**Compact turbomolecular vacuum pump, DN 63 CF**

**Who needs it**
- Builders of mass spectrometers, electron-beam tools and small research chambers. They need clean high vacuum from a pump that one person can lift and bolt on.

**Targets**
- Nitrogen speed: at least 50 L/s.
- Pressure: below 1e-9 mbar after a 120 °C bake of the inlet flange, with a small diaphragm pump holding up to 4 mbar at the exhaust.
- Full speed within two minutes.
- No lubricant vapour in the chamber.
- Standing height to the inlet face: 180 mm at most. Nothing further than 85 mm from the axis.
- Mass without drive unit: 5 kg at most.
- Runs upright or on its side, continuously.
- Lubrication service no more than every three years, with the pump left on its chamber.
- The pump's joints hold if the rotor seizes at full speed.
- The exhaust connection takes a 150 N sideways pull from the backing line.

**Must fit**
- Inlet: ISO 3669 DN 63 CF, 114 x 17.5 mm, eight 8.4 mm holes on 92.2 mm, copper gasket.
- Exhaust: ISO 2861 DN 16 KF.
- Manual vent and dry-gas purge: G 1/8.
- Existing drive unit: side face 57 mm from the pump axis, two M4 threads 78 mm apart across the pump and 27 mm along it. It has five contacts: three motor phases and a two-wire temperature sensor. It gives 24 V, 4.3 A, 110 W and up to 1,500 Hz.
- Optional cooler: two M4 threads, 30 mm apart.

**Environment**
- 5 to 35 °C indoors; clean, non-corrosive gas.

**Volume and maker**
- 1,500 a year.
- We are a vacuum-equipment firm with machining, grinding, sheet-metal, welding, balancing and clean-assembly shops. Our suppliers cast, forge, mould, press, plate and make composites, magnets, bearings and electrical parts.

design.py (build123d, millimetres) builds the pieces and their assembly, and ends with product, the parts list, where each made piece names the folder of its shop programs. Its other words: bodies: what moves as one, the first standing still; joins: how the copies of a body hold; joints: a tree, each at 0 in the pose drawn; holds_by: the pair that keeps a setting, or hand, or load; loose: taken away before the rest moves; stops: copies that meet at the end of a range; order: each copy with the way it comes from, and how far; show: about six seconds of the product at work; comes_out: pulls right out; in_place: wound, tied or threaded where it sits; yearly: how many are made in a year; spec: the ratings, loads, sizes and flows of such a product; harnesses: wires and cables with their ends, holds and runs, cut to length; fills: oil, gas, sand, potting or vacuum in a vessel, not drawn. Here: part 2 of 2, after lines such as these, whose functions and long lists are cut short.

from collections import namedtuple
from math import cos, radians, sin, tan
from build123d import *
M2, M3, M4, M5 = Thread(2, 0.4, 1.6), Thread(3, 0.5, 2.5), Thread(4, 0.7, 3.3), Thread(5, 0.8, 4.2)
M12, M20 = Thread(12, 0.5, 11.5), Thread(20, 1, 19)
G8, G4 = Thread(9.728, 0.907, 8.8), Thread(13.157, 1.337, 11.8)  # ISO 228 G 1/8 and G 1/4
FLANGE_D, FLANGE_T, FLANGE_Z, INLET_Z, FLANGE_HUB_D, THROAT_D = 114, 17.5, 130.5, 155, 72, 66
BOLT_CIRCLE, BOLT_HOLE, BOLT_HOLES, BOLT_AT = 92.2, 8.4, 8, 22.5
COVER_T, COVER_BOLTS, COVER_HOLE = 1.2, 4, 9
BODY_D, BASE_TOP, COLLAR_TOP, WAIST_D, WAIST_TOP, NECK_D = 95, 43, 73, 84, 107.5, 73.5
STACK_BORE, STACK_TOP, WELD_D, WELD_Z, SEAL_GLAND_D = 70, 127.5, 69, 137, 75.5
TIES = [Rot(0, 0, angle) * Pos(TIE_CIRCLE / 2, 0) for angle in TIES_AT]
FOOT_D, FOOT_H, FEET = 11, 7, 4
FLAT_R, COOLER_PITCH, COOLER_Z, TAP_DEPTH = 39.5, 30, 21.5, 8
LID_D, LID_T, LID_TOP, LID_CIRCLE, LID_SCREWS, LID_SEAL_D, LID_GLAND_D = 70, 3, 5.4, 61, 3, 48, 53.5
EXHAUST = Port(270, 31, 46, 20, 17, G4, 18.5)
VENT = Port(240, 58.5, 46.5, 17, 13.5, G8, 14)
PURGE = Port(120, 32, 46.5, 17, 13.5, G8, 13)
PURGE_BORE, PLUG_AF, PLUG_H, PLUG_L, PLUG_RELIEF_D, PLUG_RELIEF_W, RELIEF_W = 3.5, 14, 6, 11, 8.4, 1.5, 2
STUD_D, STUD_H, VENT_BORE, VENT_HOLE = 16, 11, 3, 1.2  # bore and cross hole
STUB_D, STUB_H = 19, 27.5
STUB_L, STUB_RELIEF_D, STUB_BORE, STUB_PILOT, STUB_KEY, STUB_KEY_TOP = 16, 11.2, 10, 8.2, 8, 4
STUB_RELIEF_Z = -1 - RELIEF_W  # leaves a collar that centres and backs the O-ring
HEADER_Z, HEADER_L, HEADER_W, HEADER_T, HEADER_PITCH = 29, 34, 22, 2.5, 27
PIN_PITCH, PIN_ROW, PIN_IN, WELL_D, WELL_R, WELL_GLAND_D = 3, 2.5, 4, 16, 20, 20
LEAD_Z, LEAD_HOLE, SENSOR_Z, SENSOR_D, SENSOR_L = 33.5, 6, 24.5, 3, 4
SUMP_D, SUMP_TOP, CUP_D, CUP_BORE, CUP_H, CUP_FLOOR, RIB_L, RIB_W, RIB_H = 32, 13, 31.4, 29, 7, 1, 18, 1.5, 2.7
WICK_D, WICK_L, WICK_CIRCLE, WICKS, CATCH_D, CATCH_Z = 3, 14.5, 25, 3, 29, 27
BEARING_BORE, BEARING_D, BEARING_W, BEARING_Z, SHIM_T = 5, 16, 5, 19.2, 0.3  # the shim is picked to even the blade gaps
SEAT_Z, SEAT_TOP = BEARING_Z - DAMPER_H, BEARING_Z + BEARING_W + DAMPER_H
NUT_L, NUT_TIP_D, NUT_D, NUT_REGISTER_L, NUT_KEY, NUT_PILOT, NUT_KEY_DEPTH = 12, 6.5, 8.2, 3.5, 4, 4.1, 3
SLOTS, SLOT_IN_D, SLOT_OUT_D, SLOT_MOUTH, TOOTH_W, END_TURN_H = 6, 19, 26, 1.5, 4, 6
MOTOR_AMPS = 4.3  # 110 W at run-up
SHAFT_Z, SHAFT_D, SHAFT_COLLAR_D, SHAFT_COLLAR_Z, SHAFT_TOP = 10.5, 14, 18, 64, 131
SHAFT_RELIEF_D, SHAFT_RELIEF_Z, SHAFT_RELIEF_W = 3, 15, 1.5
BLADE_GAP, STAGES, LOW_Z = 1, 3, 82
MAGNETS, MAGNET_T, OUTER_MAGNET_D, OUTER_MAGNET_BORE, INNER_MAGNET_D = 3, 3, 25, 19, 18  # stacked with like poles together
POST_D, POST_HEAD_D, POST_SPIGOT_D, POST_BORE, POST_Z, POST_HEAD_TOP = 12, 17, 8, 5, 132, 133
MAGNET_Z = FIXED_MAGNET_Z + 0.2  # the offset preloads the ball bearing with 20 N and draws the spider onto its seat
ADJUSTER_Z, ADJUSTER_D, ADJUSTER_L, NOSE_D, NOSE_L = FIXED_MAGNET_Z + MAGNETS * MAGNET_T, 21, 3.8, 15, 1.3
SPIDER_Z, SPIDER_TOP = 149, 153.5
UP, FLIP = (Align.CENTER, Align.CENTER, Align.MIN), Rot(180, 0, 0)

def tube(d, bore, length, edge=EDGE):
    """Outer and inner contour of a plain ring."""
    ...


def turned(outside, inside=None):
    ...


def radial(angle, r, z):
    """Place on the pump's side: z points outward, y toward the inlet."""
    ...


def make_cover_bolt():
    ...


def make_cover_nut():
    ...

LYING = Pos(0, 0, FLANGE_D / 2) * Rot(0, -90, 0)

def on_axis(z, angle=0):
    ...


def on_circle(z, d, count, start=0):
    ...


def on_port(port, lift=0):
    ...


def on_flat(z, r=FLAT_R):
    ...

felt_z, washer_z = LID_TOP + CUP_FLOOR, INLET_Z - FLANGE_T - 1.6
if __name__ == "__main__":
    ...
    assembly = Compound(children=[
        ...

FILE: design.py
        *[at * make_cover_bolt() for at in on_circle(INLET_Z + COVER_T, BOLT_CIRCLE, COVER_BOLTS, BOLT_AT)],  # Cover bolt
        *[at * turned(*tube(16, 8.4, 1.6, 0)) for at in on_circle(washer_z, BOLT_CIRCLE, COVER_BOLTS, BOLT_AT)],  # Cover washer
        *[at * FLIP * make_cover_nut() for at in on_circle(washer_z, BOLT_CIRCLE, COVER_BOLTS, BOLT_AT)],  # Cover nut
    ])


def made(name, material, finish, *threads, **more):
    piece = {"folder": name.lower().replace(" ", "_"), "material": material, "finish": finish, **more}
    return {name: piece | ({"threads": list(threads)} if threads else {})}


def bought(name, kind, finish, **more):
    return {name: {"bought": kind, "finish": finish, **more}}


def thread_at(place, thread, length, male):
    return {"male": male, "d": thread.d, "pitch": thread.pitch, "from": place.position, "to": (place * Pos(0, 0, -length)).position}


def copies(name, count):
    return [f"{name}-{i + 1}" for i in range(count)]


def outward(place):
    return Plane(place).z_dir


def put(way, travel, *items):
    """One step for each item: a copy, or a list of copies that go in together."""
    return [{"put": item if isinstance(item, list) else [item], "from": way, "travel": travel} for item in items]


def leads(name, source, start, side, length, size, amps, colours):
    """Leads that are soldered to the feedthrough in the hand, then coil up in the well behind it."""
    row = {"row": [0, 1, 0], "out": UNDER}
    coil = [(on_flat(HEADER_Z, WELL_R + 3 + 0.6 * i) * Rot(0, 0, 40 + 40 * i) * Pos(0, side * r)).position
            for i, r in enumerate([WELL_D / 2 - 1.5] * 10 + [6, 5])]
    pins = on_flat(HEADER_Z - side * PIN_ROW, FLAT_R - PIN_IN).position
    return {"name": name, "after": "Thermistor-1",
            "ends": {"part": {**row, "on": source, "by": "lead", "at": start.position, "pitch": 1.4},
                     "pins": {**row, "on": "Feedthrough-1", "by": "solder", "at": pins, "out": -UNDER, "pitch": PIN_PITCH}},
            "runs": [{"via": ["part", length, *coil, "pins"], "dressed": True}],
            "wires": [[net, f"part.{i}", f"pins.{i}", f"{size} PTFE {colour}", amps] for i, (net, colour) in enumerate(colours.items(), 1)]}


STEEL, ALU, RUBBER = "stainless steel", "aluminium", "black rubber"
SS304L, SS303 = "stainless steel 304L", "stainless steel 303"
AL6061, AL7075, AL5052 = "aluminium 6061-T6", "aluminium 7075-T6", "aluminium 5052-H32"
ABOVE, BELOW, UNDER = outward(LYING), -outward(LYING), outward(on_flat(0))
FORE_LINE = on_port(EXHAUST, STUB_H - 5).position
PLUG_THREAD = thread_at(Pos(0, 0, -PLUG_RELIEF_W), G8, PLUG_L - PLUG_RELIEF_W, True)
DISCS = copies("Compression disc", STAGES) + copies("Middle disc", STAGES) + ["Inlet disc-1"]
HALVES = copies("Compression stator", 2 * STAGES) + copies("Middle stator", 2 * STAGES + 2)
SPACERS = copies("Short spacer", STAGES) + copies("Tall spacer", STAGES) + ["Top spacer-1"]
CUP_FELTS = ["Felt ring-1", "Felt wiper-1", "Felt ring-2"]
SEALS = {"Housing seal": "70x2", "Bottom seal": "48x2", "Cover seal": "79x1.5", "Feedthrough seal": "16x1.5", "Plug seal": "10x1.5",
         "Exhaust seal": "13x1.5", "Radial damping ring": "16x1.5", "Axial damping ring": "12.5x1.5"}
HARDWARE = {"Housing screw": "ISO4762 M5x35 A4-80", "Adapter screw": "ISO4762 M4x16", "Feedthrough screw": "ISO4762 M3x8",
            "Bottom screw": "ISO10642 M3x10", "Balance screw": "ISO4026 M2x2.5",
            "Cover bolt": "ISO4017 M8x30", "Cover washer": "ISO7089 M8", "Cover nut": "ISO4032 M8"}
MAIN_BEARING = "hybrid ceramic ball bearing 625, 5 x 16 x 5, P4, open, polyimide cage, oil-fed, 120000 rpm"
SPRING_STEEL = "stainless spring steel 301"

product = {
    "name": "Turbomolecular drag pump DN 63 CF",
    "yearly": 1500,
    "pieces": {
        **made("Base", AL6061, "nickel", thread_at(Pos(0, 0, SUMP_TOP) * FLIP, M20, SEAT_Z - RELIEF_W - SUMP_TOP, False),
               *[thread_at(radial(p.at, p.r, p.z), p.thread, p.depth, False) for p in (EXHAUST, PURGE)]),
        **made("Housing", SS304L, STEEL, thread_at(radial(VENT.at, VENT.r, VENT.z - BASE_TOP), G8, VENT.r - STACK_BORE / 2, False)),
        **made("Inlet flange", SS304L, STEEL),
        **made("Drive adapter", "aluminium 6063-T6", ALU),
        **made("Bottom cover", AL6061, ALU),
        **made("Shaft", "stainless steel 420", STEEL, thread_at(FLIP, M4, SHAFT_RELIEF_Z - SHAFT_Z, True)),
        **made("Inlet disc", AL7075, ALU),
        **made("Middle disc", AL7075, ALU),
        **made("Compression disc", AL7075, ALU),
        **made("Drag hub", AL7075, ALU),
        **made("Magnet sleeve", "titanium grade 5", STEEL),
        **made("Magnet keeper", "titanium grade 5", STEEL),
        **made("Oil nut", SS303, STEEL, thread_at(Pos(0, 0, NUT_KEY_DEPTH) * FLIP, M4, NUT_L - NUT_REGISTER_L - NUT_KEY_DEPTH, False)),
        **made("Bearing retainer", SS303, STEEL, thread_at(FLIP, M20, SEAT_Z - SUMP_TOP, True)),
        **made("Outer drag stator", AL6061, ALU),
        **made("Inner drag stator", AL6061, ALU),
        **made("Compression stator", AL5052, ALU),
        **made("Middle stator", AL5052, ALU),
        **made("Short spacer", AL6061, ALU),
        **made("Tall spacer", AL6061, ALU),
        **made("Top spacer", AL6061, ALU),
        **made("Spider", AL6061, ALU),
        **made("Magnet post", SS304L, STEEL, thread_at(Pos(0, 0, SPIDER_Z - POST_Z), M12, SPIDER_Z - ADJUSTER_Z + 1, True), set=True),
        **made("Magnet adjuster", AL6061, ALU, thread_at(FLIP, M12, ADJUSTER_L, False)),
        **made("Motor core", "electrical steel NO20", "steel"),
        **made("Motor winding", "copper winding", "copper"),
        **made("Motor potting", "cast epoxy", "black plastic"),
        **made("Exhaust stub", SS304L, STEEL, thread_at(Pos(0, 0, STUB_RELIEF_Z), G4, STUB_L + STUB_RELIEF_Z, True)),
        **made("Purge plug", SS303, STEEL, PLUG_THREAD),
        **made("Vent screw", SS303, STEEL, PLUG_THREAD),
        **made("Vent knob", "PA6-GF30", "black plastic"),
        **made("Exhaust cap", "LDPE", "#e8403a plastic", flexible=True),
        **made("Foot", "rubber NBR", RUBBER),
        **made("Oil cup", "acetal (POM)", "white plastic"),
        **made("Felt ring", "felt", "#e6d690 felt"),
        **made("Felt wiper", "felt", "#e6d690 felt"),
        **made("Shipping cover", AL5052, ALU),
        **{name: {"bought": f"ORING {size}", "material": "rubber FKM", "finish": RUBBER} for name, size in SEALS.items()},
        **{name: {"bought": kind, "finish": STEEL} for name, kind in HARDWARE.items()},
        **bought("Bearing inner ring", MAIN_BEARING, STEEL, material="stainless steel 440C", grams=1.3),
        **bought("Bearing outer ring", MAIN_BEARING, STEEL, material="stainless steel 440C", grams=3),
        **bought("Safety bearing", "hybrid ceramic ball bearing 684, 4 x 9 x 4, full complement, dry, for vacuum", STEEL, material="stainless steel 440C"),
        **bought("Drag sleeve", "carbon fibre tube 60 x 57 x 30, filament-wound, hoop modulus 140 GPa, ground to IT6, vacuum-baked", "black plastic",
                 material="carbon fibre epoxy", grams=13),
        **bought("Outer magnet", "SmCo ring magnet 25 x 19 x 3, magnetised axially, ground to IT6", "steel", material="magnet SmCo", grams=5),
        **bought("Inner magnet", "SmCo ring magnet 18 x 12 x 3, magnetised axially, ground to IT6", "steel", material="magnet SmCo", grams=3.5),
        **bought("Motor magnet", "SmCo ring magnet 14 x 8 x 16, two-pole, ground to IT6", "steel", material="magnet SmCo", grams=14),
        **bought("Shim", "shim washer 5 x 8 x 0.3", STEEL, material="stainless steel 304"),
        **bought("Magnet spring", "wave spring 17 x 12.5 x 0.36, five turns of 3.5 waves, 4 free, 100 N at 2.5", STEEL, material=SPRING_STEEL, grams=1.5),
        **bought("Stack spring", "wave spring 69.5 x 66.5 x 0.46, two nested turns of 7 waves, 2.5 free, 160 N at 1.7", STEEL,
                 material=SPRING_STEEL, grams=2.3),
        **bought("Wick rod", "felt wick 3 x 14.5", "white felt", material="felt", grams=0.1),
        **bought("Thermistor", "NTC thermistor 10 kohm 0.05 W, 2.8 x 4 bead with leads", "black plastic", grams=0.2),
        **bought("Feedthrough", "glass-sealed vacuum feedthrough, 5 pins, 48 V 6 A", STEEL, material="stainless steel 304", grams=18),
    },
    "bodies": {
        "frame": [],  # includes the shipping cover and its bolts, which come off for use, and the purge plug, which unscrews
        "rotor": ["Shaft-1", "Drag hub-1", "Drag sleeve-1", *DISCS, *copies("Outer magnet", MAGNETS), "Magnet keeper-1", "Motor magnet-1",
                  "Magnet sleeve-1", *copies("Balance screw", 2), "Shim-1", "Bearing inner ring-1", "Oil nut-1"],
        "vent": ["Vent screw-1", "Vent knob-1"],
        "cap": ["Exhaust cap-1"],
    },
    "joins": [
        ["Inlet flange-1", "Housing-1", "weld"],  # TIG, from the inside
        # shrink fits
        *[[disc, "Shaft-1", "press"] for disc in ["Drag hub-1", *DISCS]],
        *[[ring, "Magnet keeper-1", "press"] for ring in copies("Outer magnet", MAGNETS)],
        ["Magnet keeper-1", "Inlet disc-1", "press"],
        ["Magnet sleeve-1", "Motor magnet-1", "press"],
        ["Spider-1", "Inlet flange-1", "press"],
        ["Inner drag stator-1", "Base-1", "press"],
        # pressed cold
        ["Drag sleeve-1", "Drag hub-1", "press"],
        ["Magnet post-1", "Spider-1", "press"],
        # thread locker, which a tool undoes
        ["Oil nut-1", "Shaft-1", "glue"],
        ["Balance screw-1", "Drag hub-1", "glue"],
        ["Bearing retainer-1", "Base-1", "glue"],
        # epoxy resin
        ["Drag sleeve-1", "Drag hub-1", "glue"],
        ["Motor magnet-1", "Shaft-1", "glue"],
        ["Motor core-1", "Base-1", "glue"],
        ["Motor winding-1", "Motor core-1", "glue"],
        ["Motor potting-1", "Motor winding-1", "glue"],
        ["Motor potting-1", "Base-1", "glue"],
        ["Thermistor-1", "Base-1", "glue"],
        # formed or soft
        ["Magnet post-1", "Safety bearing-1", "stake"],
        ["Magnet post-1", "Spider-1", "stake"],
        ["Felt ring-3", "Base-1", "press"],
        *[[felt, "Oil cup-1", "press"] for felt in CUP_FELTS],
        ["Vent knob-1", "Vent screw-1", "overmould"],
        *[[foot, "Base-1", "press"] for foot in copies("Foot", FEET)],
    ],
    "joints": [
        {"name": "rotor", "type": "hinge", "on": "frame", "moves": "rotor", "at": on_axis(BEARING_Z).position, "axis": ABOVE},
        {"name": "vent", "type": "screw", "on": "frame", "moves": "vent", "at": on_port(VENT).position, "axis": outward(on_port(VENT)),
         "pitch": G8.pitch, "range": [0, 360 * PLUG_L / G8.pitch], "comes_out": True},
        {"name": "cap", "type": "slide", "on": "frame", "moves": "cap", "at": FORE_LINE, "axis": outward(on_port(EXHAUST)), "range": [0, 40],
         "loose": True, "holds_by": ["Exhaust cap-1", "Exhaust stub-1"]},  # snapped over the rim, and pulled right off
    ],
    "stops": [{"joint": "vent", "at": 0, "between": ["Vent screw-1", "Housing-1"]}],
    "fills": [{"in": "Oil cup-1", "of": "synthetic ester turbopump oil", "litres": 0.003}],  # soaked into the felts
    "harnesses": [
        leads("Motor leads", "Motor winding-1", on_flat(LEAD_Z, SLOT_OUT_D / 2 + 0.5), 1, 65, "AWG22", MOTOR_AMPS, {"U": "red", "V": "yellow", "W": "blue"}),
        leads("Sensor leads", "Thermistor-1", on_flat(SENSOR_Z, WELL_R), -1, 61, "AWG28", 0.001, {"NTC1": "white", "NTC2": "white"}),
    ],
    "order": [
        {"put": ["Base-1"]},
        {"group": "motor", "steps": [{"put": ["Motor core-1"]}, {"put": ["Motor winding-1"], "in_place": "wound"},
                                     {"put": ["Motor potting-1"], "in_place": "poured"}]},
        *put(ABOVE, 40, "Felt ring-3", "@motor"),
        *put(UNDER, 30, "Thermistor-1", "Feedthrough seal-1", "Feedthrough-1", copies("Feedthrough screw", 2)),
        *put(BELOW, 30, "Axial damping ring-1", "Radial damping ring-1", ["Bearing inner ring-1", "Bearing outer ring-1"],
             "Axial damping ring-2", "Bearing retainer-1"),
        *put(ABOVE, 40, "Shim-1", "Housing seal-1", "Inner drag stator-1", "Outer drag stator-1"),
        {"group": "bearing magnets", "steps": [{"put": ["Magnet keeper-1"]}, *put(BELOW, 20, *copies("Outer magnet", MAGNETS)[::-1])]},
        {"group": "motor magnet", "steps": [{"put": ["Motor magnet-1"]}, *put(BELOW, 20, "Magnet sleeve-1")]},
        {"group": "rotor", "steps": [
            {"put": ["Shaft-1"]},
            *put(ABOVE, 80, "Drag hub-1", *DISCS),  # as one warm pack, in one stroke
            *put(ABOVE, 20, "@bearing magnets"),
            *put(BELOW, 70, "@motor magnet", "Drag sleeve-1")]},
        *put(ABOVE, 80, "@rotor"),  # led through the bearing by a guide rod on its thread
        *put(BELOW, 30, "Oil nut-1", copies("Wick rod", WICKS)),
        *[step for i, spacer in enumerate(SPACERS)
          for step in put([0, 1, 0], 40, HALVES[2 * i]) + put([0, -1, 0], 40, HALVES[2 * i + 1]) + put(ABOVE, 70, spacer)],
        {"group": "spider", "steps": [
            {"put": ["Magnet post-1"]},
            *put(BELOW, 10, "Safety bearing-1"),
            *put(ABOVE, 25, "Magnet spring-1", *copies("Inner magnet", MAGNETS), "Magnet adjuster-1", "Spider-1")]},
        {"group": "casing", "steps": [{"put": ["Housing-1"]}, *put(ABOVE, 30, "Inlet flange-1", "@spider")]},
        *put(ABOVE, 110, "Stack spring-1", "@casing"),
        *put(BELOW, 55, copies("Housing screw", len(TIES))),
        # The adjuster is set from the inlet. Then the whole rotor is balanced in its own bearings to G 2.5, through base and spider.
        *put(BELOW, 80, "Balance screw-1"),
        *put(ABOVE, 15, "Balance screw-2"),
        {"group": "reservoir", "steps": [{"put": ["Oil cup-1"]}, *put(ABOVE, 12, *CUP_FELTS)]},  # then dosed with the oil
        *put(BELOW, 30, "@reservoir", "Bottom seal-1", "Bottom cover-1", copies("Bottom screw", LID_SCREWS), copies("Foot", FEET)),
        *put(UNDER, 30, "Drive adapter-1", copies("Adapter screw", 4)),
        {"group": "vent", "steps": [{"put": ["Vent screw-1"]}, *put(outward(on_port(VENT)), 12, "Vent knob-1")]},  # moulded on
        *put(outward(on_port(VENT)), 15, "Plug seal-1", "@vent"),
        *put(outward(on_port(PURGE)), 15, "Plug seal-2", "Purge plug-1"),
        *put(outward(on_port(EXHAUST)), 20, "Exhaust seal-1", "Exhaust stub-1", "Exhaust cap-1"),
        *put(ABOVE, 35, "Cover seal-1", "Shipping cover-1", copies("Cover bolt", COVER_BOLTS)),
        *[{"put": [f"{name}-{i + 1}"], "path": [12 * BELOW, 20 * Plane(at).x_dir]}
          for name in ("Cover washer", "Cover nut") for i, at in enumerate(on_circle(0, BOLT_CIRCLE, COVER_BOLTS, BOLT_AT))],
    ],
    "show": [{"move": {"cap": 40}, "seconds": 1}, {"move": {"rotor": 1440}, "seconds": 2.5, "steady": True},
             {"move": {"vent": 1080, "rotor": 1800}, "seconds": 1.5}, {"move": {"vent": 0}, "seconds": 1}],
    "spec": {
        "mates": [["Inlet flange-1", "CF63 flange", on_axis(INLET_Z).position, ABOVE],
                  ["Exhaust stub-1", "KF16 flange", on_port(EXHAUST, STUB_H).position, outward(on_port(EXHAUST))],
                  ["Housing-1", "G1/8"], ["Base-1", "G1/8"]],
        "vacuum": ["Inlet flange-1", "Housing-1", "Base-1", "Bottom cover-1", "Exhaust stub-1", "Feedthrough-1", "Purge plug-1", "Vent screw-1"],
        "mbar": 5e-10, "bake_c": 120, "range_c": [5, 35], "rpm": 90000, "volts": 24, "watts": 110, "grams": 4100,
        "hot": {"Inlet flange-1": 120, "Housing-1": 70, "Exhaust stub-1": 45},  # during bake-out
        "loads": [{"on": "Exhaust stub-1", "newtons": 150, "way": ABOVE, "at": FORE_LINE},  # a pull on the backing line
                  {"joint": "rotor", "newton_metres": 0.011}],  # the motor at full current
        "flows": [{"of": "nitrogen", "bar": 0.005, "in": (on_axis(MAGNET_Z + 5) * Pos(0, 25)).position, "out": FORE_LINE},
                  {"of": "air", "bar": 1, "in": (on_port(VENT, 1) * Pos(0, STUD_D / 2 + 1)).position, "out": FORE_LINE,
                   "open": {"vent": 720}, "shut": {"vent": 0}}],
    },
}
